**Kick-off: boiler wall climbing inspection robot**

Power-station crews inspect furnace water walls from scaffolding, which costs days of outage. They need a tethered crawler that climbs the wall, looks at the tubes, measures their thickness and carries a six-axis arm to look into burner openings. We expect to build 40 a year. It is a premium product: reliability comes before cost.

**Wall and travel**
- Upright walls of 51 mm steel tubes at 60 mm pitch, scaled and ashy.
- 4 m/min while inspecting, 8 m/min in transit; it must turn on the wall.
- With power off it holds 1.5 times the weight of robot and tether (allow 10 kg) at a friction of 0.4. A dead robot must be recoverable from below.
- Two fall-arrest ropes, 4 kN at each attachment.

**Inspection**
- Thickness readings without liquid, on any tube under the robot's middle, following tubes 8 mm proud to 4 mm sunk.
- Pictures that reveal swollen tubes, also sent to an inspector away from the ground unit.
- Arm: 3 kg at 500 mm from the shoulder. Tool face ISO 9409-1-50-4-M6; foot on four M6 at a 110 mm circle, to suit our test stands.
- Places for two further tools.

**Handling**
- At most 80 kg. Each carrying point takes 600 N, and the top takes a 200 N lean.
- Enters through a round 600 mm furnace door; the arm may come off.

**Supply and surroundings**
- Existing ground unit: 48 V, 1,100 W continuous, 40 A peak, with a stop button.
- Fly ash and drips; arm to IP54.

Our shop has the usual machine tools, sheet-metal work, welding, printing and electronics assembly. Foundries, moulders, extruders, gear cutters, heat treaters and coaters are within reach, as are the standard component suppliers.

# The design

**Staying on the wall**

I start with grip. At the limits, 80 kg of robot and 10 kg of tether weigh 883 N. Holding 1.5 times that at a friction of 0.4 takes 883 × 1.5 / 0.4 = 3.3 kN of pull toward the wall. Suction at 20 kPa would need 0.17 m² of sealed area, and the valleys between the tubes leak. Electromagnets let go with the power. That leaves permanent magnets, at about 830 N for each of four wheels.

A wheel narrower than the 60 mm pitch stands on one crown at best. So I use rollers 110 mm across and 168 mm long, with a magnetic stack of 140 mm. That is more than two pitches, so two crowns always lie under it. Each stack has three axially magnetised neodymium rings between four mild steel pole rings, like poles facing, which drives the flux out through the steel. Drum and axle are aluminium, so they don't short it. I estimate 0.9 to 1.25 kN a roller, by where the poles fall on the crowns; this must be measured.

The tread is 1.5 mm of urethane, because every millimetre of gap costs pull. It is cast in place without pressure, which spares the stack's glue, and cured below 90 °C for the magnets' sake. A bronze leaf scrapes off scale.

The parts add up to about 69 kg against my budget of 60, so I work with 69. With the tether that is 775 N. If the centre of mass stands 250 mm off the tubes with the arm out, tipping takes 775 × 250 / 320 = 605 N off the two upper rollers, about 300 N each. They have 900.

**Driving and turning**

Climbing needs 775 × 0.055 / 4 = 10.7 N m a roller. Turning decides the drive: a roller that skids fully at a friction of 0.6 resists with up to 1,250 × 0.6 × 0.055 = 41 N m. A 150 W planetary gearmotor gives 24 N m, 45 at peak. Gears of 36 and 22 teeth raise that to 36 and 68 N m after losses, so the hardest turns draw on peak torque. Speed is 45 rpm × 22/36 × π × 0.11 m = 9.5 m/min.

Motors in line with the rollers would be simpler, but two of 160 mm need 320 mm and there are 312 mm between the inner cheeks. Between the lower rollers they would also block the camera's view of the wall. So each motor lies beside its roller, and two idlers bridge the distance. That puts the motor 48 mm clear of the poles, away from their field.

At peak torque the teeth carry 68 / 0.027 = 2.5 kN, and an idler's pin twice that. Hence case-hardened 16MnCr5 gears, 12 mm wide, and pins held at both ends, in side frame and gear cover. The frame is milled from plate, with its gear pockets sealed by O-rings. A spring-applied brake of 0.4 N m in each motor holds about 65 N m at the roller. A separate pair of wires in the tether lifts these brakes, so a dead robot can be lowered on a rope.

**Carrying the arm past the deck**

A 12 mm chassis plate carries everything. The deck above it is only a 4 mm guard on four posts. Bolting the arm to the deck would save parts, but such a sheet would flex with each move and blur the pictures. Instead the arm's seat stands on two 10 mm walls screwed to the chassis. The deck is notched round the seat and slides off with the arm in place.

Stretched out, upper arm 246 mm, forearm 228 mm and the last offsets of 117.5 and 105 mm reach 474 + 158 = 632 mm. The payload alone gives 3 × 9.81 × 0.632 = 19 N m; with the links I estimate 45 N m. On an upright wall that can fall on J1 as well as J2. Both have a size 17 strain wave gear of 120:1, rated at 48 N m in the joint, and a brake that holds 0.5 × 120 = 60 N m. The elbow uses the same drive. The three wrist joints need about 6 N m and get size 14 drives rated at 10. Crossed roller bearings in the gear units take the tilting moment.

The joint housings are hollow T shapes, 240 a year in three sizes. That is too few for dies, so they are sand cast in A356 and machined at their mouths. Links, flanges and motor casings are turned, except the bent forearm, which is cast.

**Reading the tubes**

An electromagnetic probe needs no liquid. It sits at the point the crawler turns about, on a cross stage of ±40 mm, which covers half a pitch either way. Two short rollers run on the same crown and hold it 1.5 mm off; sprung rods let it rise 10 mm and drop 5. A hardened shoe stands 0.5 mm proud of its face.

A camera with two lamps looks at the wall from the lower edge. The line laser slants 35° toward it, so each millimetre of swelling shifts the line by tan 35° = 0.7 mm.

**Power, cables and boxes**

Peaks add up to 4 × 7 A for the rollers, 8 A for the arm and 3 A for the rest: 39 A. Two bent sheet boxes hold the electronics, each feeding its own two rollers. The stop loop ramps the drives down, drops two contactors in series and sets all brakes. In the arm, four loose cores run through the hollow shafts with slack turns at each joint, so there are no slip rings. The tether is held by a clamp on a lanyard, which keeps its pull off the plugs. A data radio on the deck sends the pictures to the second inspector's tablet. With a bare socket it would reach nobody, so it has a stub antenna of 50 mm, which lies level over the deck, lower than the top of the radio's case.

**Building and mending it**

Rollers are stacked first and their treads cast. Then each side frame is filled with motors, rollers and gears, and screwed under the chassis. Probe, optics and laser go in from below too; boxes and arm follow from above, and the deck slides in after them, round the arm's seat. A roller's inner cheek unbolts from the wall side, with boxes and deck in place. In the arm, three long screws release a whole motor from its gear.

**Check against the brief**

- Speed: met, 9.5 m/min at most against 8. Turning: to be tested.
- Grip with power off: 4 × 900 × 0.4 / 775 = 1.9 times by estimate; to be tested on real tubes. Recovery by brake release and rope: to be tested. For a crew below, the rope must run over a pulley above the robot, which isn't in the model yet.
- Ropes: to be tested. The swivel eyes break at 16 kN and the snap hooks are good for 12, against a load of 4. The eyes' M8 threads have only 2 mm of plate on either side, so the chassis edge needs a pull test.
- Thickness: travel met, +10 and −5 mm against 8 and 4, and ±40 mm across against 30; the readings and passing welds are to be tested.
- Swollen tubes: to be tested.
- Pictures to a second inspector: range to be tested. The radio sends 100 mW, or 20 dBm, at 2.4 GHz. Over 100 m of free air 80 dB are lost, which leaves 20 − 80 = −60 dBm, and a tablet needs about −80 for moving pictures. The 20 dB between them must cover the furnace's steel.
- Arm: 3 kg at 500 mm met by estimate. The shorter lever takes 3 × 9.81 × 0.132 = 3.9 N m off the full stretch, which leaves about 42 N m at J1 against 48. At the full 632 mm the load isn't shown until the links are weighed, with only about 2 N m to spare at J1, where the sideways offsets add a little. A 3 kg tool centred more than about 70 mm beyond the flange uses that up. Both bolt patterns: met, four M6 on circles of 50 and 110 mm.
- Further tools: met, with two empty brackets; their load is not yet rated.
- Mass: met, about 69 kg of 80.
- Carrying: met. 600 N at the middle of a handle bends its 15 mm square bar with at most 600 × 174 / 4 = 26 N m, about 50 MPa, where 6061-T4 yields at 110. Each leg's root takes 300 × 55.5 = 16.7 N m, which pulls its one M6 screw with some 2.2 kN; an M6 of A4-80 bears 12.
- Lean: not shown yet. 200 N midway between the upper posts gives up to about 80 MPa at the windows, where 6061-T6 yields at 240, but the 84 mm tongue between the arm's seat and the right notch is still to be worked out. The free upper edge sags by some 20 mm, and the lids lie only 22 mm below. This stays open: the deck needs a rib along that edge or more posts.
- Door: met. With arm and front plugs off, and passed in sideways, the section is about 496 × 310 mm, a diagonal of 585 mm against 600. It won't pass a round 450 mm manhole, which excludes some boilers.
- Supply: peaks add up to 39 A of 40, which holds only once each servo drive, built for 10 A, is set to draw 7 at most. The continuous limit would be missed with every drive at its rating: 4 × 150 + 8 × 48 + about 110 W for control already make 1,100 W before the motors' losses, though climbing at 4 m/min takes only 775 × 0.067 = 52 W at the treads. So the motion computer adds up what the drives report, and caps what rollers and arm draw together at 900 W, averaged over a second. With control that makes 900 + 110 = 1,010 W. The other 90 W are for the tether's loss: at 1,100 / 48 = 23 A they allow it 90 / 23² = 0.17 ohm, which is about 29 m of two copper cores of 6 mm². A longer tether needs thicker cores or a lower cap. The cap slows the arm first while the rollers work hard, and then a hard turn; it is to be tested on the ground unit.
- IP54: V rings and gaskets are provided; to be tested. The boxes have gaskets against ash and drips too, but the radio's end plates, the optics window and the tilt sensor's hood still need them.
- Cost: not costed.

The motor cables need care too. With straight plugs and loose loops they reach about 576 mm from the middle, while the handle ends at 433. There they can snag, also on the people who carry the robot, and a caught loop can bring down a carrier. So their plugs are angled, their glands stand only 10 mm high and the cables are short. Each passes between the handle and the corner's eye, bends at a radius of about 40 mm, and stays within 426 mm of the middle.

design.py (build123d, millimetres) builds the pieces and their assembly, and ends with product, the parts list, where each made piece names the folder of its shop programs. Its other words: bodies: what moves as one, the first standing still; joins: how the copies of a body hold; joints: a tree, each at 0 in the pose drawn; stops: copies that meet at the end of a range; couples: gears, screws, belts and cables; rolls: how it runs on the floor; springs: their two ends; cables: drawn only; order: each copy with the way it comes from, and how far; show: about six seconds of the product at work; along: threaded on before the wire is fixed; yearly: how many are made in a year; spec: the ratings, loads, sizes and flows of such a product; drives: what moves each axis; tools: tool points with their payload; tolerances: datums, sizes and fits that matter, by piece. Part 1 of 5:

FILE: design.py
"""Boiler wall climbing inspection robot: a crawler on four magnetic rollers that carries a six-axis arm.

The crowns of the boiler tubes are the floor. +z leaves the wall, +y is up the wall, x runs across the tubes.
"""

import functools
import math
from collections import defaultdict, namedtuple
from types import SimpleNamespace as Sizes

from build123d import *


# ---------------------------------------------------------------- sizes: fasteners and fits
# Screws are stainless A4-80, fitted with thread locker, which also seals those that pass through a box
PITCH = {2: 0.4, 2.5: 0.45, 3: 0.5, 4: 0.7, 5: 0.8, 6: 1.0, 8: 1.25}
CLEARANCE = {2: 2.4, 2.5: 2.9, 3: 3.4, 4: 4.5, 5: 5.5, 6: 6.6, 8: 9}
HEAD = {2: 3.8, 2.5: 4.5, 3: 5.5, 4: 7, 5: 8.5, 6: 10}
KEY_FLATS = {2: 1.5, 2.5: 2, 3: 2.5, 4: 3, 5: 4, 6: 5}
SUNK_HEAD = 2.24  # ISO 10642, in diameters
SLIP, TIGHT, BEARING_FIT, PIN_FIT, BOND, STRETCH = 0.04, 0.03, 0.01, 0.02, 0.06, 0.975
LEAD_IN, CHROME_FIT = 0.4, 0.03
EDGE_BREAK = 0.3  # cut edges that a hand meets are chamfered by this on the plates, and tumbled on small pieces
CASE_POSITION, FLANGE_POSITION = 0.04, 0.02  # the zones in which the axes of pins and pilots lie, in a gear case and on an output flange
UP, DOWN, LEFT, RIGHT, FRONT, BACK = (0, 0, 1), (0, 0, -1), (-1, 0, 0), (1, 0, 0), (0, -1, 0), (0, 1, 0)

# ---------------------------------------------------------------- sizes: deck and frame
DECK_X, DECK_Y, DECK_T, DECK_Z, DECK_CORNER = 742, 372, 4, 250, 12
WINDOW, WINDOW_X, WINDOW_PITCH, WINDOW_ROWS = (24, 40), 120, 40, (125, 75, -25, -125)
NOTCH, NOTCH_X, NOTCH_R = (96, 70), 208, 14
PLATE_T, PLATE_Z, PLATE_NOTCH, PLATE_NOTCH_Y = 12, 116, (15, 34), 73
PLATE_TOP = PLATE_Z + PLATE_T
POST, POST_R, POST_SCREW = 28, 10, 6
POST_L = DECK_Z - DECK_T - PLATE_TOP
POST_X, POST_Y = (DECK_X - POST) / 2, (DECK_Y - POST) / 2
CORNERS = [(sx, sy) for sx in (1, -1) for sy in (1, -1)]
WALL_T, FRONT_WALL, REAR_WALL = 10, 268, 186
FRONT_WALL_Y, REAR_WALL_Y, WALL_SCREW_X = -178, -38, 64
CABLE_WINDOW, CABLE_WINDOWS_AT, LINER_T = (44, 40, 8), [(-101, 28), (101, 28)], 2
EYE_Y, EYE_X, EYE_PLATE, EYE_PLATE_SCREW = 157, 341, (42, 18, 4), 16
EYE_M, EYE_SHANK, EYE_RING, EYE_WIRE, EYE_REACH = 8, 15, 26.3, 6.3, 17  # JIS B 1168
# The two fall-arrest ropes hang on swivel eyes, which turn into the pull; an arrested fall gives 4 kN. The six plain eyes only lash the robot down
ROPE_EYE = Sizes(shank=20, ring=28, wire=8, reach=19, collar=18, head=12)
HANDLE_SPAN, HANDLE_OUT, HANDLE_BAR, HANDLE_R, HANDLE_EDGE, HANDLE_Z = 174, 63, 15, 36, 3, 104

# ---------------------------------------------------------------- sizes: running gear
# On tubes of 51 at a pitch of 60 a roller pulls 0.9 to 1.25 kN, by where its poles lie across them. At a friction of 0.6 the four hold
# 2.7 times the weight of robot and tether or more, with or without power. It leaves the wall by driving up a wooden wedge
ROLLER_D, ROLLER_Y, ROLLER_X, ROLLER_L = 110, 160, 168, 168
AXLE_Z = ROLLER_D / 2
HUB_D, HUB_L, HUB_RECESS, HUB_SPIGOT = 108, 14, (94, 9), 3
TREAD_T, STACK_L = 1.5, ROLLER_L - 2 * HUB_L
TREAD_BEAD = (102, 2)  # bore and length of the bead that locks each end of the tread behind a hub's lip
DRUM_D, DRUM_WALL, RING_PLAY = 76, 2, 0.15
POLES, POLE_D, POLE_L = 4, ROLLER_D - 2 * TREAD_T, 14
GUARD_L = (STACK_L - POLES * POLE_L) / (POLES - 1)
MAGNET_D, MAGNET_L = 104, GUARD_L - 0.1  # short, so that the guard rings take the nut's force
AXLE_D, AXLE_TIP, AXLE_SHOULDER, AXLE_CENTRE = 20, 17, 25, 4
# The axle's flange drives the hub by four screws and four pressed dowels, whose holes are reamed through both as they are screwed together.
# At the peak of 68 N m the dowels alone would press it with 30 MPa
AXLE_FLANGE, HUB_PCD, HUB_BOSS, DOWEL = (49, 5), 38, (49, 15), (6, 14)
CHEEK_T, CHEEK_R, CHEEK_SCREW, SIDE_GAP = 10, 26, 15, 2
CHEEK_FOOT, CHEEK_FOOT_SCREW, END_FLOAT = (15, 10), 8, 0.3
CHEEK_X, FRAME_X = ROLLER_X - SIDE_GAP - CHEEK_T, ROLLER_X + ROLLER_L + SIDE_GAP
FRAME_T, FRAME_R, FRAME_WAIST, FRAME_FLOOR = 29, 40, 36, 13.5
FRAME_TOP = PLATE_Z - AXLE_Z
# The hollows on the rollers' side stop 3.5 short of the gear case's floor; size and place of each
HOLLOW_DEPTH, FRAME_HOLLOWS = 10, [((114, 28), (124, 43)), ((68, 25), (99, -19.5)), ((36, 19), (20, -22.5))]
COVER_T, COVER_RIB, COVER_DISC, AXLE_DISC_H, AXLE_ROOM = 3, (22, 10), 44, 5, (24, 1)
DOWEL_PLAY, PIN_PLAY = 0.03, 0.05  # of the cover round the dowels, which locate it, and round the idlers' pins
CORD, CORD_GROOVE, CORD_LAND = 1.5, (2, 1.15), 1.2  # the O-rings of gear cover and light ring, squeezed by 23%
GEAR_KEY, AXLE_KEY = (5, 18, 3), (6, 16, 3.5)  # DIN 6885 A: width and height, length, depth in the shaft
MOTOR_D, MOTOR_L, MOTOR_PILOT, MOTOR_PCD, MOTOR_SHAFT = 52, 160, 30, 42, 14
MODULE, GEAR_W, GEAR_Z, BACKLASH = 1.5, 12, 15, 0.12
WHEEL = Sizes(name="Gear", teeth=36, bore=AXLE_D - PIN_FIT, key=AXLE_KEY, keys=(0, 180), hub=[(32, 2), (25, 3)])  # hub: diameter and end of each step
IDLER = Sizes(name="Idler", teeth=28, bore=18 - PIN_FIT, key=None, keys=(), hub=[])
PINION = Sizes(name="Pinion", teeth=22, bore=MOTOR_SHAFT, key=GEAR_KEY, keys=(0,), hub=[(27.5, 1), (25 + BEARING_FIT, 8)])
TRAIN_SLANT, WHEEL_POCKET, TRAIN_POCKET = 8, 59, 50  # each train climbs from its axle, and leaves room for a gland below it
IDLER_REACH = [MODULE * (WHEEL.teeth + k * IDLER.teeth) / 2 for k in (1, 3)]
MOTOR_REACH = IDLER_REACH[1] + MODULE * (IDLER.teeth + PINION.teeth) / 2
# Each idler's pin stands in frame and cover, which share its load of 5 kN at the peak torque
IDLER_PIN, IDLER_PIN_L, IDLER_PIN_Z, THRUST_WASHER, PULLER_PCD = 12, 35, 2, (24, 12.2, 1.5), 39
GLAND_M, GLAND_L, GLAND_AT, FRAME_TOP_SCREWS, FRAME_TOP_SCREW_Z = 16, 10, (50, -24), (-136, -13, 13, 136), 22
SCRAPER = Sizes(y=87, t=0.6, bend=1.2, heel=7, leg=8, bite=0.2, free=4, screws=(-55, 0, 55))  # free: degrees that the leg is bent further than it sits
BEARINGS = {"6701": (12, 18, 4, 14), "6803": (17, 26, 5, 19.9), "6805": (25, 37, 7, 28.8), "6900": (10, 22, 6, 13.8), "6903": (17, 30, 7, 21.2), "6004": (20, 42, 12, 27)}

# ---------------------------------------------------------------- sizes: electronics boxes and fittings
BOX_X, BOX, BOX_T, BOX_BEND, BOX_LIP, BOX_GAP = 240, (204, 362, 88), 1.5, 2, 16, 0.4
LID_T, LID_SKIN, LID_SCREW, LID_EAVE = 6, 2.5, (40, 170.5), (42, 350)
GASKET_T, LID_GAP, LID_SPACER, LID_OPENING = 3, 2, 7, (BOX[0] - 12, BOX[1] - 2 * BOX_LIP)
BOX_SCREW = (152, 160)
SIDE_PLUG_Y, PLUG_Z, LATCH_X, LATCH_Z = 91, 58, 72, 16
RIGHT_PLUGS = {"Capped socket": -60, "Tether plug": -28, "Network plug": 19}
LEFT_PLUGS = [("Radio plug", -17), ("Signal plug", 7), ("Signal plug", 30), ("Arm plug", 54)]
INNER_PLUGS = {1: [("Signal plug", 130), ("Power plug", -64), ("Power plug", 20), ("Data plug", 55), ("Probe plug", 90)],
               -1: [("Signal plug", -110), ("Signal plug", -76), ("Power plug", 20), ("Data plug", 55)]}
PLUG_THREAD = {"Power plug": 24, "Data plug": 12, "Probe plug": 12, "Capped socket": 12, "Tether plug": 24, "Network plug": 20, "Radio plug": 12, "Radio socket": 12, "Signal plug": 12, "Arm plug": 16, "Motor plug": 16, "Lamp": 12}
LAMP_AT, LAMP_RECESS = [(-60 + 26.5 * k, -136) for k in range(3)], (78, 22, 1)
SOCKET_AT, SOCKET_RECESS = [(5 + 30 * k, 139) for k in range(3)], (96, 40, 3)
UNITS = {  # length, width and height
    "Servo drive": (48, 110, 40), "Motion computer": (100, 100, 40), "Converter": (84, 38, 26), "Arm controller": (122, 160, 47), "Probe pulser": (110, 30, 44), "Safety relay": (100, 26, 40),
    "Contactor": (32, 28, 40), "Precharge resistor": (32, 28, 22), "Precharge relay": (32, 28, 30), "Rail monitor": (48, 30, 36), "Network switch": (70, 28, 30), "Output module": (80, 28, 30)}
DRIVE_AT, FRONT_ROW, CONTACTOR_PITCH = (60, 76), -150, 36
UNITS_AT = {  # outward from a box's middle, and up the wall
    1: {"Motion computer": (-22, 24), "Converter": (-20, 111), "Probe pulser": (-20, 148), "Safety relay": (-22, -45), "Rail monitor": (DRIVE_AT[0], 0),
        "Contactor": (22, FRONT_ROW), "Precharge resistor": (-20, FRONT_ROW), "Precharge relay": (-56, FRONT_ROW)},
    -1: {"Arm controller": (-32, 62), "Converter": (-22, -42), "Network switch": (-40, FRONT_ROW), "Output module": (40, FRONT_ROW)}}
POWER_BOARD, POWER_BOARD_AT, POWER_BOARD_SCREW, POWER_BOARD_Z = (92, 68), (-18, -100), (41, 29), 10
TERMINAL_ROW, TERMINAL_PITCH = POWER_BOARD[1] / 2 - 7.5, 5.08
TERMINALS = {"supply": (-24, -1), "switched": (14, -1), "upper drive": (30, 1), "lower drive": (16, 1), "controller": (2, 1), "auxiliary": (-12, 1), "link": (-26, 1)}  # first pole and row
FUSES = {"upper drive": 10, "lower drive": 10, "controller": 10, "auxiliary": 4, "link": 2}  # amperes
BOARD_T, LIGHT_PIPE_D = 1.6, 3
RADIO_AT, RADIO, RADIO_WALL, RADIO_FOOT, RADIO_SCREW = (-277, -123), (128, 89, 55), 2.4, (122, 3), (47, 55)
RADIO_RIBS, RADIO_RIB_PITCH, RADIO_PORT, RADIO_END_T = 17, 4.6, (39, 5.5), 2
RADIO_MODULE, RADIO_LEAD = (34, 16, 100), Sizes(d=4, bend=20, depth=60)  # the lead enters the module's side at this depth behind the panel
HOOD_AT, HOOD, HOOD_WALL, HOOD_EDGE, HOOD_SCREWS = (-23, 95), (63, 138, 28), 3, 1.5, [(x, y) for x in (-26, 26) for y in (-62, 25)]
CLAMP_D, CLAMP_BORE, CLAMP_L, CLAMP_SCREW, CLAMP_AT, CLAMP_TURN = 35, 15, 136, (48, 12), (265, -142, 272), -54.5
CLAMP_POCKET = (10, 12)  # width of the pocket round each screw, and how far it runs on toward the end
TETHER_D, CLAMP_EYE, LANYARD_WIRE, LANYARD_AT = 16, (-36, 12.5), 1.5, (260, -50)
GROMMETS = {"Base grommet": (13, 10.5, 12), "Hood grommet": (15, 12, 8), "Optics grommet": (10, 6, 5),  # hole, cable, length
            "Tool grommet": (10, 7.8, 12), "Lead grommet": (5, 3, 3.5)}

# ---------------------------------------------------------------- sizes: inspection module
BRACKET_Z, BRACKET_FLANGE, BRACKET_SCREW = 212, (10, 28), (12, 15)
RIGHT_BRACKET, RIGHT_BRACKET_X = (36, 82, 54), 86
LEFT_BRACKET, LEFT_BRACKET_X, LEFT_WING, LEFT_FINGER = (44, 86, 30), -91, (31, 58), (14, 90)
LIGHT, LIGHT_Z, LIGHT_SCREW = (132, 62, 9), 164, 58
WALL_SPARE_SCREWS, BLANKING_AT, BLANKING_HOLE = [(-64, 226), (-53, 226), (-37, 200), (46, 217)], (4, 204), 10  # they stop the holes for further tools
OPTICS, OPTICS_POCKET, OPTICS_SIDE, OPTICS_SCREW = (280, 44, 36), (104, 32, 31), (62, 32, 31), 136
OPTICS_Y, GLASS, GLASS_SCREW = (OPTICS[1] - DECK_Y) / 2, (128, 42, 3), (58, 14)
OPTICS_FRONT_SCREW = (132, 27)
CAMERA_CABLE, FLOOD_X, FLOOD_CABLE_Z = (30, 4), 99, 24
HOLDER, HOLDER_SCREW, LASER, LASER_TILT = (35, 30, 40), 12, (12, 36, 4), 35  # the laser's diameter, length and nose
LASER_Y = round(OPTICS_Y + (PLATE_Z - HOLDER[2]) * math.tan(math.radians(LASER_TILT)))  # its line falls under the camera
# The probe stands at the point that the crawler turns about. A cross stage sets it over a crown, by the laser's line
PROBE_D, PROBE_L, PROBE_RISE, PROBE_DROP, PROBE_GAP = 30, 42, 10, 5, 1.5
STAGE, STAGE_MOTOR, STAGE_CARRIAGE, STAGE_Y, STAGE_STROKE, STAGE_SCREWS = (150, 40, 12), (44, 28, 28), (50, 40, 8), 43, 80, (-60, 0, 60)
GUIDE, GUIDE_ARM, GUIDE_SCREW, GUIDE_LIP, BUSHING = (90, 30, 30), (50, 48, 10), (17, 12), 3, (21, 12, 57)
GUIDE_Z = PLATE_Z - STAGE[2] - STAGE_CARRIAGE[2] - GUIDE[2]
SHOE_D, SHOE_Z, SHOE_SOLE, SHOE_RAMP, SHOE_SCREW = 60, 1, 36, (52, 14), (17, 16)  # the ramp's diameter and angle
CARRIER_T, CARRIER_Z, CARRIER_HUB, CARRIER_BAR, CARRIER_ARM, PROBE_SCREW_ANGLE = 16, 12, 48, 20, (16, 63), 55
ROD_X, ROD_D, ROD_STEP, STOP_WASHER = 29, 12, 15, (18, 6.4, 1.6)
ROD_STEP_L = GUIDE_Z - CARRIER_Z - CARRIER_T - PROBE_RISE
PROBE_SPRING = Sizes(wire=1.4, outer=18.6, coils=7, free=54, fitted=ROD_STEP_L + PROBE_RISE)
SHOULDER_SCREW, SHIM = Sizes(d=10, length=30, m=8, thread=13, head=(16, 7)), (13, 10.1, 1)  # ISO 7379
PROBE_ROLLER_D, PROBE_ROLLER_Y, PROBE_ROLLER_L = 40, 53, SHOULDER_SCREW.length - 2 * SHIM[2] - 0.2

# ---------------------------------------------------------------- sizes: arm
ARM_Y, SEAT, SEAT_BOSS, SEAT_EAR, SEAT_BORE = -107, (150, 158, 20), (140, 45), (58, -56, 17), 96
SEAT_HOLLOW = (120, 22)
STOP_BLOCK, STOP_SCREWS, SEAT_EAR_HOLE = (100, 12, 25), (-44, -19, 19, 44), (55, -52)
ADAPTER_D, ADAPTER_T = 152, 9
SEAT_Z = DECK_Z - DECK_T
ARM_Z = SEAT_Z + SEAT_BOSS[1] + ADAPTER_T
BASE_D, BASE_PCD, BASE_FOOT, BASE_PILOT, BASE_POCKET, BASE_CABLE_Z = 130, 110, 12, 88, 14, 9
SHOULDER_H, UPPER_ARM, FOREARM, FOREARM_OFFSET, FLANGE_REACH = 151, 246, 228, 119.5, 105
POSE = (3, 38, 66, -12, -92, 0)  # J1 to J6
RIM, BAND_T, BAND_STRETCH, GAP, CAST_WALL, CAST_STOCK, CAP_PILOT = 9, 1.5, 0.985, 0.5, 4, 2, 1.5
SPIGOT_L = RIM - 0.3  # a link seats on the rim's end, and its spigot stops short of the socket's floor
UPPER_WAIST, FOREARM_WAIST, STRAP_W, STRAP_T, STRAP_LIFT, TOOL_CABLE = 73, 56, 28, 1.5, 0.3, 12
SHAFT_BORE, SHAFT_SEAT, SHAFT_FLAT, SHAFT_END, ROTOR_BORE, ROTOR_NUT = 13, 16, 7.5, 15, 19, (21, 3)
TUBE_D, TUBE_BORE, TUBE_ROOT, TUBE_TIP = 12, 9, 12.5, 11
OUTPUT_PILOT, OUTPUT_WEB, SHELF_TOP, CASING_PILOT_L, SHIELD_T = (18, 2), 10, 18.5, 1.5, 5
RETAINER, RETAINER_PCD = (35.5, 23, 1), 31
SPACER_L, BOARD_D, BOARD_BORE, BOARD_PCD, BOARD_DOWEL, BOARD_DOWEL_ANGLES = 10, 47, 11, 41.5, (2, 16), (60, -60)
LEAD_NOTCH, SEAL_SQUEEZE, CAP_GASKET_T, CAP_GASKET_GAP = 7, 0.5, 1, 0.8
WAVE_WASHER = Sizes(outer=25.6, bore=22, t=0.4, waves=3, free=1.4, fitted=1)  # it presses with 27 N
# The encoders' heights count from the brake's end, and each head stands 0.5 over its ring. The motor's ring has poles 2 wide.
# The output's has two tracks, of 32 and 31 pole pairs, which give the joint's angle without a battery
MOTOR_RING, MOTOR_RING_TOP, MOTOR_HEAD_R = (36, 30, 4), 8.3, 16.55
OUTPUT_RING, OUTPUT_RING_HUB, OUTPUT_RING_TOP, OUTPUT_HEAD = (29, 2), (15, 4), 8.6, (11.24, -55)  # the head's radius and angle
ENCODER_HUB_Z, TUBE_BEARING_Z = -6, -1.5
BOARD_LEADS, BOARD_LEAD_R, BOARD_LEAD_PITCH = {"in": 180, "out": -38, "motor": 38}, 21, 2.8  # angle of each row of solder pads
TRUNK, TRUNK_SLEEVE, TRUNK_CORE, TIE = 4, 5, 1.6, (2.5, 0.8)
ANCHOR = Sizes(z=5, t=1, arm=5, tab=5, foot=(7, 1.2), end=-1, root=-7.5, tie=2)  # heights count from the board's top
BOARD_PLUGS, TRUNK_PLUG = {"brake": (0, -19), "ring": (-15, 8.5)}, (8, 16)
LIGHT_RING, BUTTON_D, LED_RING_D, LED_LEAD_X = (50, 59, 45), 32, 50, -24
LIGHT_RING_BORE, LIGHT_SEAL_Z = LIGHT_RING[2] + 0.2, 5
BUTTON_BEZEL, STATUS_LAMP_AT, TRIM_W = (38, 0.5), (20, -42), 4  # diameter and depth; radius and angle
TOOL_D, TOOL_PCD, TOOL_PILOT, TOOL_MOUNT, TOOL_CAMERA = 63, 50, 31.5, (70, 24), (72, 70)  # ISO 9409-1-50-4-M6


def drive_sizes(**given):
    """A joint's drive, with z = 0 on the front of the reducer's flange"""
    s = Sizes(**given)
    s.stator_z = s.length + 7
    s.casing_end = s.stator_z + s.stator_l + 2.5
    s.brake_z = s.casing_end + SHIELD_T
    s.brake_end = s.brake_z + s.brake_l
    s.screw_start, s.dowel_angle = 90 - 180 / s.screws, 180 / s.output_screws
    s.lead_z = s.casing_end - 6
    s.bore = s.output + 0.1
    return s


def joint_sizes(**given):
    """A joint's housing, with z toward the cap, x toward the neck and the origin where the two axes meet."""
    s = Sizes(**given)
    s.neck = s.d - 2
    s.rim = s.neck - 2 * BAND_T
    s.spigot = s.rim - 8
    s.drive_z = s.drive.v_ring.fitted - GAP - s.out
    s.seam_plane = Plane((0, 0, s.seam), (math.cos(math.radians(s.slant)), 0, math.sin(math.radians(s.slant))),
                         (-math.sin(math.radians(s.slant)), 0, math.cos(math.radians(s.slant))))
    return s


BIG = drive_sizes(name="Large", flange=74, body=60, length=30, pcd=67, m=3, screws=12, output=44, output_pcd=32, output_m=4, output_screws=8,
                  stator=50, stator_bore=32, stator_l=21, tie_pcd=55, tie_m=2.5, tie_l=45, brake_l=13, ratio=120, rated=48, peak=70, speed=180,
                  v_ring=Sizes(name="V-45A", section=5, body=5.5, fitted=7))  # 9 wide when free
SMALL = drive_sizes(name="Small", flange=60, body=47, length=26, pcd=53.5, m=2.5, screws=6, output=36, output_pcd=26, output_m=3, output_screws=6,
                    stator=38, stator_bore=25, stator_l=18, tie_pcd=42.5, tie_m=2, tie_l=40, brake_l=12, ratio=100, rated=10, peak=28, speed=220,
                    v_ring=Sizes(name="V-35A", section=4, body=4.7, fitted=6))  # 7.5 wide when free
SHOULDER = joint_sizes(name="Shoulder", drive=BIG, d=90, out=56, reach=57.5, seam=38, slant=11, top=58, edge=8, cap_r=37.5, cap_m=3)
ELBOW = joint_sizes(name="Elbow", drive=BIG, d=80, out=56, reach=54, seam=36, slant=12, top=56, edge=7, cap_r=35, cap_m=3)
WRIST = joint_sizes(name="Wrist", drive=SMALL, d=66, out=63, reach=54, seam=23, slant=18, top=47, edge=6, cap_r=28, cap_m=2.5)
BASE_H = SHOULDER_H - SHOULDER.out - GAP
UPPER_L = UPPER_ARM - SHOULDER.reach - ELBOW.reach
FOREARM_RIM, FOREARM_L = FOREARM_OFFSET - ELBOW.out - GAP, FOREARM - WRIST.reach
TOOL_L = FLANGE_REACH - WRIST.out - GAP

# ---------------------------------------------------------------- features that many pieces share
Drill = namedtuple("Drill", "at along d depth tap tap_depth sink seat seat_depth ream pitch", defaults=(0, 0, 0, 0, 0, False, 0))


def ring(pcd, count, z, start=0):
    """Points on a bolt circle."""
    return [polar(pcd / 2, start + 360 * k / count, z) for k in range(count)]


def polar(r, angle, z=0):
    return r * math.cos(math.radians(angle)), r * math.sin(math.radians(angle)), z


def plain(points, d, depth, along=DOWN, ream=False):
    return [Drill(p, along, d, depth, ream=ream) for p in points]


def clear(points, m, depth, along=DOWN, sunk=False, seat=0):
    """Clearance holes: plain, countersunk, or counterbored to the depth of seat."""
    return [Drill(p, along, CLEARANCE[m], depth, sink=round(SUNK_HEAD * m, 2) * sunk, seat=seat and HEAD[m] + 0.5, seat_depth=seat) for p in points]


def tapped(points, m, length, along=DOWN, through=False):
    """Tapped holes; a blind one is drilled three pitches deeper."""
    return [Drill(p, along, round(m - PITCH[m], 2 if m < 3 else 1), length + 3 * PITCH[m] * (not through), m, length) for p in points]


def rim_holes(s, place):
    """Six countersunk holes round a coupling's rim; place has its origin on the rim's end and z pointing out."""
    return [Drill(tuple((place * Pos(p)).position), tuple((place * Pos(0, 0, p[2])).position.sub((place * Pos(p)).position).normalized()),
                  CLEARANCE[3], 5, sink=7) for p in ring(s.rim, 6, -RIM / 2, 30)]


def spigot_holes(s, place, through):
    """The six tapped holes that meet them."""
    return [h for p in ring(s.spigot, 6, -RIM / 2, 30) for h in tapped(
        [tuple((place * Pos(p)).position)], 3, 7, tuple((place * Pos(0, 0, p[2])).position.sub((place * Pos(p)).position).normalized()), through)]


def drill(holes):
    """Cuts the holes in the part that is being built."""
    cutters = []
    for h in holes:
        plane = Plane(h.at, z_dir=h.along)
        cutters.append(Solid.make_cylinder(h.d / 2, h.depth, plane))
        if h.tap:
            cutters.append(Solid.make_cylinder(h.tap / 2, h.tap_depth, plane))
        if h.seat:
            cutters.append(Solid.make_cylinder(h.seat / 2, h.seat_depth, plane))
        if h.sink:
            tip = max(1, h.sink / 2 - h.depth)
            cutters.append(Solid.make_cone(h.sink / 2, tip, h.sink / 2 - tip, plane))
    add(cutters, mode=Mode.SUBTRACT)


def threads_of(holes):
    return [{"male": False, "d": h.tap, "pitch": h.pitch or PITCH[h.tap], "from": list(h.at), "to": list(Vector(h.at) + Vector(h.along) * h.tap_depth)} for h in holes if h.tap]


def trace(profile):
    """The lines and arcs of a closed lathe profile, as (start, middle or None, end) in radius and z.
    A row is (diameter, z); a third number rounds that corner, or chamfers it if negative."""
    points, corners = [Vector(row[0] / 2, row[1]) for row in profile], []
    for k, (p, row) in enumerate(zip(points, profile)):
        size = row[2] if len(row) > 2 else 0
        back, on = (points[k - 1] - p).normalized(), (points[(k + 1) % len(points)] - p).normalized()
        half = math.acos(max(-1, min(1, back.dot(on)))) / 2
        cut = size / math.tan(half) if size > 0 else -size
        corners.append((p + back * cut, p + (back + on).normalized() * (size / math.sin(half) - size) if size > 0 else None, p + on * cut))
    pieces = [piece for k, c in enumerate(corners) for piece in (c, (c[2], None, corners[(k + 1) % len(corners)][0]))]
    return [tuple(None if v is None else (v.X, v.Y) for v in piece) for piece in pieces if (piece[2] - piece[0]).length > 1e-6]


def section(profile):
    """The half section of a turned piece, to be revolved about z."""
    with BuildSketch(Plane.XZ) as sketch:
        with BuildLine():
            for start, middle, end in trace(profile):
                ThreePointArc(start, middle, end) if middle else Line(start, end)
        make_face()
    return sketch.sketch


def turned(profile, holes=()):
    with BuildPart() as part:
        revolve(section(profile), Axis.Z)
        if holes:
            drill(holes)
    return part.part


def sleeve(outside, bore, z0, z1):
    return [(bore, z0), (outside, z0), (outside, z1), (bore, z1)]


def block(size, z0=0, radius=0, at=(0, 0), mode=Mode.ADD):
    """A block that stands on z0, with round upright edges, in the part that is being built."""
    with BuildSketch(Plane.XY.offset(z0)) as outline:
        with Locations(at):
            RectangleRounded(size[0], size[1], radius) if radius else Rectangle(size[0], size[1])
    extrude(outline.sketch, size[2], mode=mode)


def rod(d, start, along, length, mode=Mode.ADD):
    add(Solid.make_cylinder(d / 2, length, Plane(start, z_dir=along)), mode=mode)


def grid(x, y, z, at=(0, 0)):
    """The four corners of a rectangle."""
    return [(at[0] + sx * x, at[1] + sy * y, z) for sx, sy in CORNERS]


ACROSS = Location(Plane((0, 0, 0), UP, RIGHT))  # z along a neck, x toward its joint's cap


# ---------------------------------------------------------------- arm: housings, caps and links
def seam_z(s, x):
    return s.seam + CAP_PILOT / math.cos(math.radians(s.slant)) + x * math.tan(math.radians(s.slant))


def pilot_outline(s, play=0):
    """The oval lip on the slanted seam, which locates the cap."""
    with BuildSketch(s.seam_plane) as lip:
        Ellipse(s.d / 2 / math.cos(math.radians(s.slant)) - 2 + play, s.d / 2 - 2 + play)
    return lip.sketch


@functools.cache
def housing_skin(d, neck, z0, z1, reach):
    with BuildPart() as skin:
        rod(d, (0, 0, z0), UP, z1 - z0)
        rod(neck, (0, 0, 0), RIGHT, reach)
        fillet([e for e in skin.edges() if e.geom_type == GeomType.BSPLINE], min(reach - RIM - d / 2 - 0.3, 5))
    return skin.part


def housing_core(s, past):
    """The room inside a housing as cast; it runs on by past beyond the three mouths."""
    mouth, waist = s.drive.flange - 2 * CAST_STOCK, s.drive.body + 1 - 2 * CAST_STOCK
    shelf, top = s.drive_z + 6, seam_z(s, s.d / 2) + past
    with BuildPart() as core:
        revolve(section([(0, -s.out - past), (mouth, -s.out - past), (mouth, shelf - CAST_STOCK, 1.5), (waist, shelf - CAST_STOCK), (waist, SHELF_TOP - s.out),
                         (s.d - 2 * CAST_WALL, SHELF_TOP - s.out, 3), (s.d - 2 * CAST_WALL, top), (0, top)]), Axis.Z)
        rod(s.spigot - 2 * CAST_STOCK, (0, 0, 0), RIGHT, s.reach + past)
        for k, (x, y, _) in enumerate(ring(2 * s.cap_r, 3, 0)):
            with BuildSketch(Plane.XY.offset(seam_z(s, x) - 13)):
                with Locations(Rot(0, 0, 120 * k) * Pos(s.cap_r + 1.5, 0)):
                    SlotCenterToCenter(3, 2 * s.cap_m + 2)
            extrude(amount=60, mode=Mode.SUBTRACT)
    return core.part


def housing_holes(s):
    d = s.drive
    spots = [Drill((x, y, seam_z(s, x) + 1), DOWN, round(s.cap_m - PITCH[s.cap_m], 2), 10, s.cap_m, 8.5, seat=2 * s.cap_m - 1, seat_depth=1.8) for x, y, _ in ring(2 * s.cap_r, 3, 0)]
    return {"reducer": tapped(ring(d.pcd, d.screws, s.drive_z + 6, d.screw_start), d.m, SHELF_TOP - s.out - s.drive_z - 6, UP, True), "cap": spots, "neck": rim_holes(s, Pos(s.reach, 0, 0) * ACROSS)}


def socket_cut(s):
    """What is machined away to give a coupling its rim and its bore; z = 0 is the rim's end."""
    return [[(s.rim, -RIM), (s.d + 10, -RIM), (s.d + 10, 0), (s.rim, 0)],
            [(0, -RIM), (s.spigot, -RIM), (s.spigot, -LEAD_IN), (s.spigot + 2 * LEAD_IN, 0), (0, 0)]]


def lead_notches(s):
    """Two notches in the shelf let the leads of motor and brake pass as the drive goes in."""
    return ring(s.drive.body + 1, 2, s.drive_z + 6, 90)


def make_housing(s):
    d = s.drive
    with BuildPart() as part:
        add(housing_skin(s.d, s.neck, -s.out, s.top, s.reach))
        split(bisect_by=s.seam_plane, keep=Keep.BOTTOM)
        extrude(pilot_outline(s), CAP_PILOT)
        add(housing_core(s, 5), mode=Mode.SUBTRACT)
        revolve(section([(0, -s.out), (d.flange + 2 * LEAD_IN, -s.out), (d.flange, LEAD_IN - s.out), (d.flange, s.drive_z + 6), (d.body + 1, s.drive_z + 6),
                         (d.body + 1, SHELF_TOP + 1 - s.out), (0, SHELF_TOP + 1 - s.out)]), Axis.Z, mode=Mode.SUBTRACT)
        for p in lead_notches(s):
            rod(LEAD_NOTCH, p, UP, SHELF_TOP + 1 - s.out - p[2], Mode.SUBTRACT)
        for cut in socket_cut(s):
            revolve(Pos(s.reach, 0, 0) * ACROSS * section(cut), Axis.X, mode=Mode.SUBTRACT)
        drill([h for group in housing_holes(s).values() for h in group])
    return part.part


def cap_profile(s, lit=False):
    low, dish = s.seam - s.d / 2 * math.tan(math.radians(s.slant)) - 1, round(0.7 * s.d)
    if lit:
        (z, top, boss), (bezel, step) = LIGHT_RING, BUTTON_BEZEL
        return [(0, low), (s.d, low), (s.d, z), (boss, z), (boss, top - 1, -0.8), (bezel, top - 1), (bezel, top - 1 - step), (BUTTON_D + BOND, top - 1 - step, -LEAD_IN),
                (BUTTON_D + BOND, z), (0, z)]
    return [(0, low), (s.d, low), (s.d, s.top, s.edge), (dish + 3, s.top), (dish - 1, s.top - 2), (0, s.top - 2)]


def cap_holes(s, lit=False):
    top = LIGHT_RING[0] if lit else s.top
    holes = [h for x, y, _ in ring(2 * s.cap_r, 3, 0) for h in clear([(x, y, top)], s.cap_m, top - seam_z(s, x) + 2, seat=round(top - seam_z(s, x) - 6, 1))]
    return holes + (plain([(0, 0, top)], 8, 8) + plain([(LED_LEAD_X, 0, top)], 2, 8) + plain([polar(*STATUS_LAMP_AT, LIGHT_RING[1] - 1)], LIGHT_PIPE_D, 16, ream=True) if lit else [])


def cap_pocket(s):
    """The cap's hollow, with a lobe round each screw."""
    wall, lobe, blend = s.d / 2 - CAST_WALL, HEAD[s.cap_m] / 2 + 1.5, 5.5
    angle = math.degrees(math.acos((s.cap_r ** 2 + (wall - blend) ** 2 - (lobe + blend) ** 2) / (2 * s.cap_r * (wall - blend))))
    with BuildSketch() as pocket:
        with BuildLine():
            for a in (0, 120, 240):
                screw = Vector(polar(s.cap_r, a))
                foot = [screw + (Vector(polar(wall - blend, a + k * angle)) - screw).normalized() * lobe for k in (-1, 1)]
                RadiusArc(polar(wall, a - angle), foot[0], -blend)
                ThreePointArc(foot[0], polar(s.cap_r - lobe, a), foot[1])
                RadiusArc(foot[1], polar(wall, a + angle), -blend)
                ThreePointArc(polar(wall, a + angle), polar(wall, a + 60), polar(wall, a + 120 - angle))
        make_face()
    return pocket.sketch


def make_cap(s, lit=False):
    with BuildPart() as part:
        revolve(section(cap_profile(s, lit)), Axis.Z)
        split(bisect_by=s.seam_plane, keep=Keep.TOP)
        extrude(pilot_outline(s, 0.1), CAP_PILOT + CAP_GASKET_GAP, mode=Mode.SUBTRACT)
        extrude(cap_pocket(s), s.top - 4.5, mode=Mode.SUBTRACT)
        drill(cap_holes(s, lit))
    return part.part


def make_cap_gasket(s):
    """It lies on the housing's lip, with an eye round each screw. It is drawn free, and the seated cap squeezes it by a fifth"""
    slant, inner = math.radians(s.slant), s.d / 2 - CAST_WALL - 0.5
    eyes = [((x + (CAP_PILOT + CAP_GASKET_T / 2) * math.sin(slant)) / math.cos(slant), y) for x, y, _ in ring(2 * s.cap_r, 3, 0)]
    lip = Location(s.seam_plane).inverse() * pilot_outline(s)
    with BuildPart() as part:
        with BuildSketch(mode=Mode.PRIVATE) as opening:
            Ellipse(inner / math.cos(slant), inner)
            with Locations(eyes):
                Circle(s.cap_m + 1.5, mode=Mode.SUBTRACT)
            fillet(opening.vertices(), 3)
        with BuildSketch():
            add(lip)
            add(opening.sketch, mode=Mode.SUBTRACT)
            with Locations(eyes):
                Circle(CLEARANCE[s.cap_m] / 2 + 0.1, mode=Mode.SUBTRACT)
        extrude(amount=CAP_GASKET_T)
    return part.part


# The light ring has play on its boss. An O-ring in its bore grips the boss, warm or cold, and lets it be pulled off to bare the cap's screws
LIGHT_GROOVE = Sizes(d=LIGHT_RING[2] + 2 * CORD_GROOVE[1], start=LIGHT_SEAL_Z - CORD_GROOVE[0] / 2, end=LIGHT_SEAL_Z + CORD_GROOVE[0] / 2)
LIGHT_RING_PROFILE = [(LIGHT_RING_BORE, 2.5), (WRIST.d - 6, 2.5), (WRIST.d - 6, 0), (WRIST.d, 0), (WRIST.d, LIGHT_RING[1] - LIGHT_RING[0], 5),
                      (LIGHT_RING_BORE, LIGHT_RING[1] - LIGHT_RING[0]), (LIGHT_RING_BORE, LIGHT_GROOVE.end), (LIGHT_GROOVE.d, LIGHT_GROOVE.end),
                      (LIGHT_GROOVE.d, LIGHT_GROOVE.start), (LIGHT_RING_BORE, LIGHT_GROOVE.start)]


def make_light_ring():
    return turned(LIGHT_RING_PROFILE)


def make_light_seal():
    """An O-ring as it lies between boss and groove, its section drawn free"""
    with BuildPart() as part:
        Torus((LIGHT_RING[2] + CORD_GROOVE[1]) / 2, CORD / 2)
    return part.part


def band_bore(s):
    return round(s.rim * BAND_STRETCH, 1)


def make_band(s):
    """The elastic band that covers a coupling's screws; it is under size, and grips its groove."""
    return turned(sleeve(s.neck, band_bore(s), 0, RIM))


BASE_PROFILE = [(BASE_PILOT, 0, -LEAD_IN), (BASE_D, 0, -0.5), (BASE_D, BASE_FOOT + 4, 2), (SHOULDER.neck, 44, 50), (SHOULDER.neck, BASE_H - RIM),
                (SHOULDER.rim, BASE_H - RIM), (SHOULDER.rim, BASE_H, -0.3), (SHOULDER.spigot, BASE_H, -LEAD_IN), (SHOULDER.spigot, BASE_H - RIM),
                (SHOULDER.spigot - 4, BASE_H - RIM), (SHOULDER.spigot - 4, BASE_H - RIM - 6), (SHOULDER.spigot + 3, BASE_H - RIM - 10), (SHOULDER.spigot + 3, 40), (BASE_PILOT, 30)]
BASE_HOLES = {"foot": [Drill(p, DOWN, CLEARANCE[6], 50, seat=BASE_POCKET, seat_depth=50 - BASE_FOOT) for p in ring(BASE_PCD, 4, 50, 45)],
              "side": rim_holes(SHOULDER, Pos(0, 0, BASE_H)) + plain([(0, -BASE_D / 2, BASE_CABLE_Z)], GROMMETS["Base grommet"][0], 23, BACK)}


def make_base():
    return turned(BASE_PROFILE, BASE_HOLES["foot"] + BASE_HOLES["side"])


UPPER_PROFILE = [(SHOULDER.spigot - 12, -SPIGOT_L, -LEAD_IN), (SHOULDER.spigot - SLIP, -SPIGOT_L, -LEAD_IN), (SHOULDER.spigot - SLIP, 0), (SHOULDER.neck, 0), (SHOULDER.neck, 6, 30),
                 (UPPER_WAIST, 46, 150), (UPPER_WAIST, 106, 150), (ELBOW.neck, UPPER_L - 5, 30), (ELBOW.neck, UPPER_L), (ELBOW.spigot - SLIP, UPPER_L),
                 (ELBOW.spigot - SLIP, UPPER_L + SPIGOT_L, -LEAD_IN), (ELBOW.spigot - 12, UPPER_L + SPIGOT_L, -LEAD_IN), (ELBOW.spigot - 12, UPPER_L - 18), (SHOULDER.spigot - 12, UPPER_L - 24)]
UPPER_HOLES = spigot_holes(SHOULDER, Pos(0, 0, 0), True) + spigot_holes(ELBOW, Pos(0, 0, UPPER_L) * Rot(180, 0, 0), True)


def make_upper_arm():
    return turned(UPPER_PROFILE, UPPER_HOLES)


FOREARM_FAN = (47, 41)  # x and z of the point that the bend's sections fan out from
FOREARM_BEND = [(0, 8.5, 77), (15, 9, 76), (30, 9.6, 73.5), (45, 10.2, 70), (60, 11, 65.5), (75, 11.6, 61), (90, 12, 58)]  # angle, inner radius, diameter
FOREARM_TUBE = [(62, 56.6), (78, FOREARM_WAIST), (94, FOREARM_WAIST), (110, FOREARM_WAIST), (126, 57), (142, 59), (158, 61.6), (FOREARM_L, WRIST.neck)]
FOREARM_SOCKET, FOREARM_SPIGOT = Pos(0, 0, FOREARM_RIM), Pos(FOREARM_L, 0, 0) * ACROSS * Rot(180, 0, 0)
FOREARM_SPIGOT_D = WRIST.spigot - 2 * SLIP
FOREARM_HOLES = rim_holes(ELBOW, FOREARM_SOCKET) + spigot_holes(WRIST, FOREARM_SPIGOT, True)


@functools.cache
def forearm_body(inside):
    """The forearm's skin from rim to shoulder, or the room in it."""
    rows = [((0, 0, FOREARM_RIM - RIM), 0, ELBOW.neck)]
    for angle, inner, d in FOREARM_BEND:
        a = math.radians(angle)
        rows.append(((FOREARM_FAN[0] - (inner + d / 2) * math.cos(a), 0, FOREARM_FAN[1] - (inner + d / 2) * math.sin(a)), angle, d))
    rows += [((x, 0, 0), 90, d) for x, d in FOREARM_TUBE]
    bores = [ELBOW.spigot - 2 * CAST_STOCK, 66, *(d - 2 * CAST_WALL for _, _, d in rows[2:-4]), 48, 47, 44, WRIST.spigot - 12]
    return Solid.make_loft([Wire.make_circle((bore if inside else d) / 2, Plane(at, BACK, (math.sin(math.radians(a)), 0, -math.cos(math.radians(a)))))
                            for (at, a, d), bore in zip(rows, bores)])


def make_forearm():
    with BuildPart() as part:
        add(forearm_body(False))
        add(forearm_body(True), mode=Mode.SUBTRACT)
        revolve(FOREARM_SOCKET * section(sleeve(ELBOW.d + 10, ELBOW.rim, -RIM - TRIM_W, 0)), Axis.Z, mode=Mode.SUBTRACT)
        revolve(FOREARM_SOCKET * section([(ELBOW.spigot, -RIM), (ELBOW.rim, -RIM), (ELBOW.rim, 0), (ELBOW.spigot, 0, -LEAD_IN)]), Axis.Z)
        revolve(FOREARM_SPIGOT * section([(WRIST.spigot - 12, -SPIGOT_L), (FOREARM_SPIGOT_D, -SPIGOT_L, -LEAD_IN), (FOREARM_SPIGOT_D, 0), (WRIST.spigot - 12, 0)]), Axis.X)
        drill(FOREARM_HOLES)
    return part.part


TRIM_PROFILE = [(ELBOW.rim + BOND, 0), (ELBOW.neck, 0, -0.3), (ELBOW.neck, TRIM_W, -0.3), (ELBOW.rim + BOND, TRIM_W)]


def make_trim_ring():
    """The bright ring beside the forearm's band."""
    return turned(TRIM_PROFILE)


TOOL_FLANGE_PROFILE = [(TOOL_PILOT, 0, -LEAD_IN), (TOOL_D, 0, -1), (TOOL_D, 8), (WRIST.neck, 9), (WRIST.neck, TOOL_L - RIM), (WRIST.rim, TOOL_L - RIM), (WRIST.rim, TOOL_L, -0.3),
                       (WRIST.spigot, TOOL_L, -LEAD_IN), (WRIST.spigot, TOOL_L - RIM), (WRIST.spigot - 4, TOOL_L - RIM), (WRIST.spigot - 4, 14), (20, 14), (20, 6), (TOOL_PILOT, 6)]
TOOL_FLANGE_HOLES = (tapped(ring(TOOL_PCD, 4, 0, 45), 6, 9.5, UP) + plain([(TOOL_PCD / 2, 0, 0)], 6 - PIN_FIT, 8, UP, True) + rim_holes(WRIST, Pos(0, 0, TOOL_L)))


def make_tool_flange():
    return turned(TOOL_FLANGE_PROFILE, TOOL_FLANGE_HOLES)


CAMERA_MOUNT_PROFILE = [(GROMMETS["Tool grommet"][0], 4), (TOOL_PILOT - SLIP, 4, -LEAD_IN), (TOOL_PILOT - SLIP, 0), (TOOL_MOUNT[0], 0, -2), (TOOL_MOUNT[0], -TOOL_MOUNT[1], -0.5),
                        (TOOL_MOUNT[0] - 8, -TOOL_MOUNT[1], -LEAD_IN), (TOOL_MOUNT[0] - 8, -8), (GROMMETS["Tool grommet"][0], -8)]
CAMERA_MOUNT_HOLES = (clear(ring(TOOL_PCD, 4, -8, 45), 6, 8, UP) + plain([(TOOL_PCD / 2, 0, 0)], 6 + PIN_FIT, 8, DOWN, True)
                      + [Drill(p, (-2 * p[0] / TOOL_MOUNT[0], -2 * p[1] / TOOL_MOUNT[0], 0), CLEARANCE[3], 5, sink=7.2) for p in ring(TOOL_MOUNT[0], 3, 4.5 - TOOL_MOUNT[1])])


def make_camera_mount():
    return turned(CAMERA_MOUNT_PROFILE, CAMERA_MOUNT_HOLES)


# ---------------------------------------------------------------- arm: what the housings hide
def output_face(d):
    """The flange's face stands back from the reducer's by the V ring's fitted width."""
    return 1 - d.v_ring.fitted

def output_profile(s):
    """z = 0 is the face on the reducer's output."""
    d, face, (pilot, top) = s.drive, output_face(s.drive), OUTPUT_PILOT
    return [(TUBE_ROOT, top, -LEAD_IN), (pilot - SLIP, top, -LEAD_IN), (pilot - SLIP, 0), (d.output, 0, -0.3), (d.output, face), (s.spigot - SLIP, face, -0.3),
            (s.spigot - SLIP, face - RIM, -LEAD_IN), (s.spigot - 21, face - RIM), (s.spigot - 21, -OUTPUT_WEB), (TUBE_ROOT, -OUTPUT_WEB, -LEAD_IN)]


def output_holes(s):
    d = s.drive
    return (clear(ring(d.output_pcd, d.output_screws, -OUTPUT_WEB), d.output_m, OUTPUT_WEB, UP) + plain(ring(d.output_pcd, 1, -OUTPUT_WEB, d.dowel_angle), 3 - PIN_FIT, OUTPUT_WEB, UP, True)
            + spigot_holes(s, Pos(0, 0, output_face(d)), False))


def make_output_flange(s):
    return turned(output_profile(s), output_holes(s))


def tube_profile(d):
    """z = 0 is the collar that stops it in the output flange."""
    top, seat, journal = OUTPUT_WEB + 1 + d.brake_end + OUTPUT_RING_TOP, OUTPUT_WEB + OUTPUT_PILOT[1], TUBE_D + BEARING_FIT
    return [(TUBE_BORE, -1, -LEAD_IN), (TUBE_D + 2, -1), (TUBE_D + 2, 0), (TUBE_ROOT + TIGHT, 0), (TUBE_ROOT + TIGHT, seat), (journal, seat + 1),
            (journal, top - OUTPUT_RING_HUB[1], -0.2), (TUBE_TIP - BOND / 2, top - OUTPUT_RING_HUB[1]), (TUBE_TIP - BOND / 2, top, -0.3), (TUBE_BORE, top, -0.3)]


def make_cable_tube(d):
    """It lines the hollow shaft for the cable, and brings the output's turn to the encoder. Its far end is a light press fit in a ball bearing,
    and the encoder's ring is bonded on its tip, so that the ring runs without play; what it runs out is calibrated away once."""
    return turned(tube_profile(d))


FRONT_BEARING_END = BEARINGS["6803"][2] - CASING_PILOT_L


def casing_profile(d):
    """z = 0 is the face on the reducer. The front bearing goes in from that side, and is shut in between its shoulder and the retainer."""
    end, ledge, seat = d.casing_end - d.length, d.stator_z - d.length, BEARINGS["6803"][1] - BEARING_FIT
    return [(seat, -CASING_PILOT_L, -0.3), (d.bore - SLIP, -CASING_PILOT_L, -0.3), (d.bore - SLIP, 0), (d.body, 0, -0.3), (d.body, end, -0.3), (d.stator + BOND, end, -0.3), (d.stator + BOND, ledge),
            (d.stator - 1.5, ledge), (d.stator - 1.5, ledge - 1), (RETAINER[1], ledge - 1), (RETAINER[1], FRONT_BEARING_END), (seat, FRONT_BEARING_END)]


def tie_screws(d, z):
    """Three long screws hold brake, shield and casing on the reducer. With them out, the motor comes off whole, with its wave generator."""
    return ring(d.tie_pcd, 3, z, 30)


def casing_holes(d):
    end = d.casing_end - d.length
    return (clear(tie_screws(d, end), d.tie_m, end) + tapped(ring(RETAINER_PCD, 3, -CASING_PILOT_L), 2, 5, UP)
            + plain([(0, d.body / 2, d.lead_z - d.length)], GROMMETS["Lead grommet"][0], (d.body - d.stator) / 2 + 0.5, FRONT))


RETAINER_HOLES = clear(ring(RETAINER_PCD, 3, 0), 2, RETAINER[2], UP)


def make_bearing_retainer():
    return turned(sleeve(*RETAINER[:2], 0, RETAINER[2]), RETAINER_HOLES)


def make_motor_casing(d):
    return turned(casing_profile(d), casing_holes(d))


def shield_profile(d):
    """The rear bearing slides in its seat, and a wave washer behind it preloads both."""
    seat, floor = BEARINGS["6803"][1] + BEARING_FIT, 3 + WAVE_WASHER.fitted
    return [(seat, -2, -0.3), (d.stator + BOND - SLIP, -2, -0.3), (d.stator + BOND - SLIP, 0), (d.body, 0), (d.body, SHIELD_T, -0.3), (22, SHIELD_T), (22, floor), (seat, floor)]


def shield_holes(d):
    return clear(tie_screws(d, SHIELD_T), d.tie_m, SHIELD_T)


def make_bearing_shield(d):
    return turned(shield_profile(d), shield_holes(d))


def make_wave_washer():
    """It is drawn free."""
    w = WAVE_WASHER
    wave = lambda d: Edge.make_spline([Vector(polar(d / 2, a, (w.free - w.t) * (1 - math.cos(math.radians(w.waves * a))) / 2)) for a in range(0, 360, 10)], periodic=True)
    with BuildPart() as part:
        add(Solid.extrude(Face.make_surface_from_curves(wave(w.bore), wave(w.outer)), (0, 0, w.t)))
    return part.part


def wave_span(d):
    """From where to where the wave generator's cam runs; its hub goes on to the front bearing."""
    return d.length - 13, d.length - 6


def shaft_flats(d):
    """From where to where the flats run that drive the wave generator and the brake disc."""
    return (wave_span(d)[0] - ROTOR_NUT[1] - 0.5, d.length - CASING_PILOT_L + 0.2), (d.brake_z + 1, d.brake_end + ENCODER_HUB_Z)


def shaft_profile(d):
    """Seats from the front: nut, wave generator, bearing, rotor, bearing, brake disc, encoder hub. The nut clamps wave generator and bearing on the shoulder."""
    journal, front, rear = BEARINGS["6803"][0] + BEARING_FIT, d.length + FRONT_BEARING_END, d.casing_end - 2
    (nose, wave_end), (disc, hub) = shaft_flats(d)
    return [(SHAFT_BORE, nose), (SHAFT_SEAT - PIN_FIT, nose, -0.5), (SHAFT_SEAT - PIN_FIT, wave_end), (journal, wave_end, -0.2), (journal, front), (ROTOR_BORE - BOND, front),
            (ROTOR_BORE - BOND, d.stator_z + 1), (ROTOR_BORE + 2, d.stator_z + 1), (ROTOR_BORE + 2, d.stator_z + 3), (ROTOR_BORE - BOND, d.stator_z + 3), (ROTOR_BORE - BOND, rear, -0.3),
            (journal, rear), (journal, disc, -0.2), (SHAFT_SEAT - BOND, disc), (SHAFT_SEAT - BOND, hub, -0.2), (SHAFT_END, hub), (SHAFT_END, hub + 4, -0.3), (SHAFT_BORE, hub + 4)]


def make_rotor_shaft(d):
    with BuildPart() as part:
        revolve(section(shaft_profile(d)), Axis.Z)
        for start, end in shaft_flats(d):
            block((2, SHAFT_SEAT, end - start), start, at=(SHAFT_FLAT + 1, 0), mode=Mode.SUBTRACT)
    return part.part


def with_flat(profile):
    """A hub whose bore has a flat for the rotor shaft's."""
    low, high = (z for d, z in profile if d == SHAFT_SEAT)
    with BuildPart() as part:
        revolve(section(profile), Axis.Z)
        block((1, 7, high - low), low, at=(SHAFT_FLAT + BOND / 2 + 0.5, 0))
    return part.part


TUBE_BEARING_SEAT, MOTOR_RING_Z, ENCODER_HUB_TOP = BEARINGS["6701"][1] - BEARING_FIT, MOTOR_RING_TOP - MOTOR_RING[2], OUTPUT_RING_TOP - OUTPUT_RING[1] - 0.6
ENCODER_HUB_PROFILE = [(SHAFT_END - TIGHT, ENCODER_HUB_Z, -0.15), (21, ENCODER_HUB_Z, -0.3), (21, 1), (MOTOR_RING[0], 1), (MOTOR_RING[0], MOTOR_RING_Z), (MOTOR_RING[1] - BOND, MOTOR_RING_Z),
                       (MOTOR_RING[1] - BOND, ENCODER_HUB_TOP, -0.3), (26, ENCODER_HUB_TOP), (26, TUBE_BEARING_Z + BEARINGS["6701"][2]), (TUBE_BEARING_SEAT, TUBE_BEARING_Z + BEARINGS["6701"][2], -0.3),
                       (TUBE_BEARING_SEAT, TUBE_BEARING_Z), (16.6, TUBE_BEARING_Z), (16.6, TUBE_BEARING_Z - 0.5), (SHAFT_END - TIGHT, TUBE_BEARING_Z - 0.5)]


def make_encoder_hub():
    """It is pressed on the rotor shaft's tail, where it keeps the brake disc on, and carries the motor's ring and the cable tube's bearing."""
    return turned(ENCODER_HUB_PROFILE)


def make_output_ring():
    """A magnetised disc on a steel hub; z = 0 is its face."""
    (d, t), (hub, length) = OUTPUT_RING, OUTPUT_RING_HUB
    return turned([(TUBE_TIP, -length), (hub, -length), (hub, -t), (d, -t), (d, 0), (TUBE_TIP, 0)])


def make_trunk_plug():
    """A keyed plug in its socket, slim enough to pass a cable tube."""
    d, length = TRUNK_PLUG
    return turned([(0, -length / 2), (d, -length / 2, -1.5), (d, length / 2, -1.5), (0, length / 2)])


BOARD_HOLES, BOARD_DOWELS = ring(BOARD_PCD, 3, BOARD_T), [polar(BOARD_PCD / 2, a, BOARD_T) for a in BOARD_DOWEL_ANGLES]
BOARD_DOWEL_HOLE, BOARD_DOWEL_DEPTH = BOARD_DOWEL[0] + 0.05, BOARD_DOWEL[1] - SPACER_L - BOARD_T


def make_joint_board():
    return turned(sleeve(BOARD_D, BOARD_BORE, 0, BOARD_T), plain(BOARD_HOLES, 2.2, BOARD_T) + plain(BOARD_DOWELS, BOARD_DOWEL_HOLE, BOARD_T))


ANCHOR_HOLES = clear([(x, y, ANCHOR.z + ANCHOR.t) for x, y, _ in BOARD_HOLES[1:]], 2, ANCHOR.t)
ANCHOR_FACE = -TRUNK_SLEEVE / 2
ANCHOR_BEND_X = ANCHOR_FACE - 2 * ANCHOR.t


def anchor_yoke():
    """The anchor's flat part, up to its bend."""
    a = ANCHOR
    with BuildSketch() as yoke:
        for h in ANCHOR_HOLES:
            SlotCenterPoint(((a.root + h.at[0]) / 2, h.at[1] / 2), h.at[:2], a.arm)
        with Locations((a.root, 0)):
            Rectangle(ANCHOR_BEND_X - a.root, a.tab, align=(Align.MIN, Align.CENTER))
    return yoke.sketch


def make_cable_anchor():
    """A yoke over the board, with a tab that hangs beside the axis. The trunk is tied to the tab, so that the joint's twist ends here
    and the cores beyond lie still on their pads."""
    a = ANCHOR
    with BuildPart() as part:
        extrude(Pos(0, 0, a.z) * anchor_yoke(), a.t)
        with BuildSketch(Plane.XZ):
            with Locations((ANCHOR_BEND_X, a.z - a.t)):
                Circle(2 * a.t)
                Circle(a.t, mode=Mode.SUBTRACT)
                Rectangle(2 * a.t, 2 * a.t, align=(Align.MIN, Align.MIN), mode=Mode.INTERSECT)
        extrude(amount=a.tab / 2, both=True)
        for width, height in ((a.tab, a.z - a.t - a.end), a.foot):
            block((a.t, width, height), a.end, at=(ANCHOR_FACE - a.t / 2, 0))
        drill(ANCHOR_HOLES)
    return part.part


def make_anchor_tie():
    """It goes round the anchor's tab and the trunk's sleeve; z = 0 is its middle."""
    width, t = TIE
    with BuildPart() as part:
        for grow, mode in ((t, Mode.ADD), (0, Mode.SUBTRACT)):
            rod(TRUNK_SLEEVE + 2 * grow, (0, 0, -width / 2), UP, width, mode)
            block((ANCHOR.t - ANCHOR_FACE + grow, TRUNK_SLEEVE + 2 * grow, width), -width / 2, at=((ANCHOR_FACE - ANCHOR.t - grow) / 2, 0), mode=mode)
        block((3.2, 3.5, width + 1), -(width + 1) / 2, 0.5, (TRUNK_SLEEVE / 2 + 1.7, 0))
    return part.part


def reducer_holes(d):
    return clear(ring(d.pcd, d.screws, 0, d.screw_start), d.m, 6, UP) + tapped(tie_screws(d, d.length), d.tie_m, 7)


def make_reducer_case(d):
    """Circular spline and outer ring of the crossed roller bearing; it is open behind."""
    return turned([(d.bore, 0), (d.flange - SLIP, 0), (d.flange - SLIP, 6, -0.3), (d.body, 6), (d.body, d.length), (d.bore, d.length, -0.3),
                   (d.bore, 9.05), (d.bore + 4, 9.05), (d.bore + 4, 3.95), (d.bore, 3.95)], reducer_holes(d))


def flexspline_holes(d):
    return tapped(ring(d.output_pcd, d.output_screws, -1), d.output_m, 7, UP) + plain(ring(d.output_pcd, 1, -1, d.dowel_angle), 3, 5, UP)


def make_flexspline(d):
    """The flexible cup, on the inner ring of the crossed roller bearing."""
    return turned([(OUTPUT_PILOT[0], -1), (d.output, -1), (d.output, 4), (d.output + 4, 4), (d.output + 4, 9), (d.output, 9), (d.output, wave_span(d)[1]), (d.output - 2, wave_span(d)[1]),
                   (d.output - 2, 9), (SHAFT_BORE, 9), (SHAFT_BORE, 1.5), (OUTPUT_PILOT[0], 1.5)], flexspline_holes(d))


def make_wave_generator(d):
    (start, end), bearing_z = wave_span(d), d.length - CASING_PILOT_L
    return with_flat([(SHAFT_SEAT, start), (d.output - 2.2, start), (d.output - 2.2, end), (19.5, end), (19.5, bearing_z), (SHAFT_SEAT, bearing_z)])


def make_stator(d):
    """The stack, with the ends of its winding."""
    return turned([(d.stator_bore, 3), (d.stator_bore + 3, 3), (d.stator_bore + 3, 0), (d.stator, 0), (d.stator, d.stator_l - 6), (d.stator - 3, d.stator_l - 6),
                   (d.stator - 3, d.stator_l, 1.2), (d.stator_bore + 3, d.stator_l, 1.2), (d.stator_bore + 3, d.stator_l - 3), (d.stator_bore, d.stator_l - 3)])


def make_rotor(d):
    return turned(sleeve(d.stator_bore - 1, ROTOR_BORE, 0, d.stator_l - 6))


def brake_holes(d):
    """The tie screws' heads lie so deep that each screw stands two diameters into the reducer."""
    seat = d.brake_end - d.length - d.tie_l + 2 * d.tie_m
    return ([Drill(p, DOWN, CLEARANCE[d.tie_m], d.brake_l, seat=HEAD[d.tie_m] + 1, seat_depth=seat) for p in tie_screws(d, d.brake_l)]
            + tapped(ring(BOARD_PCD, 3, d.brake_l), 2, 4.5) + plain([(x, y, d.brake_l) for x, y, _ in BOARD_DOWELS], BOARD_DOWEL[0] - PIN_FIT, BOARD_DOWEL_DEPTH))


def make_brake(d):
    return turned([(22, 0), (d.body, 0), (d.body, d.brake_l), (22, d.brake_l), (22, 4.2), (d.body - 13, 4.2), (d.body - 13, 1.8), (22, 1.8)], brake_holes(d))
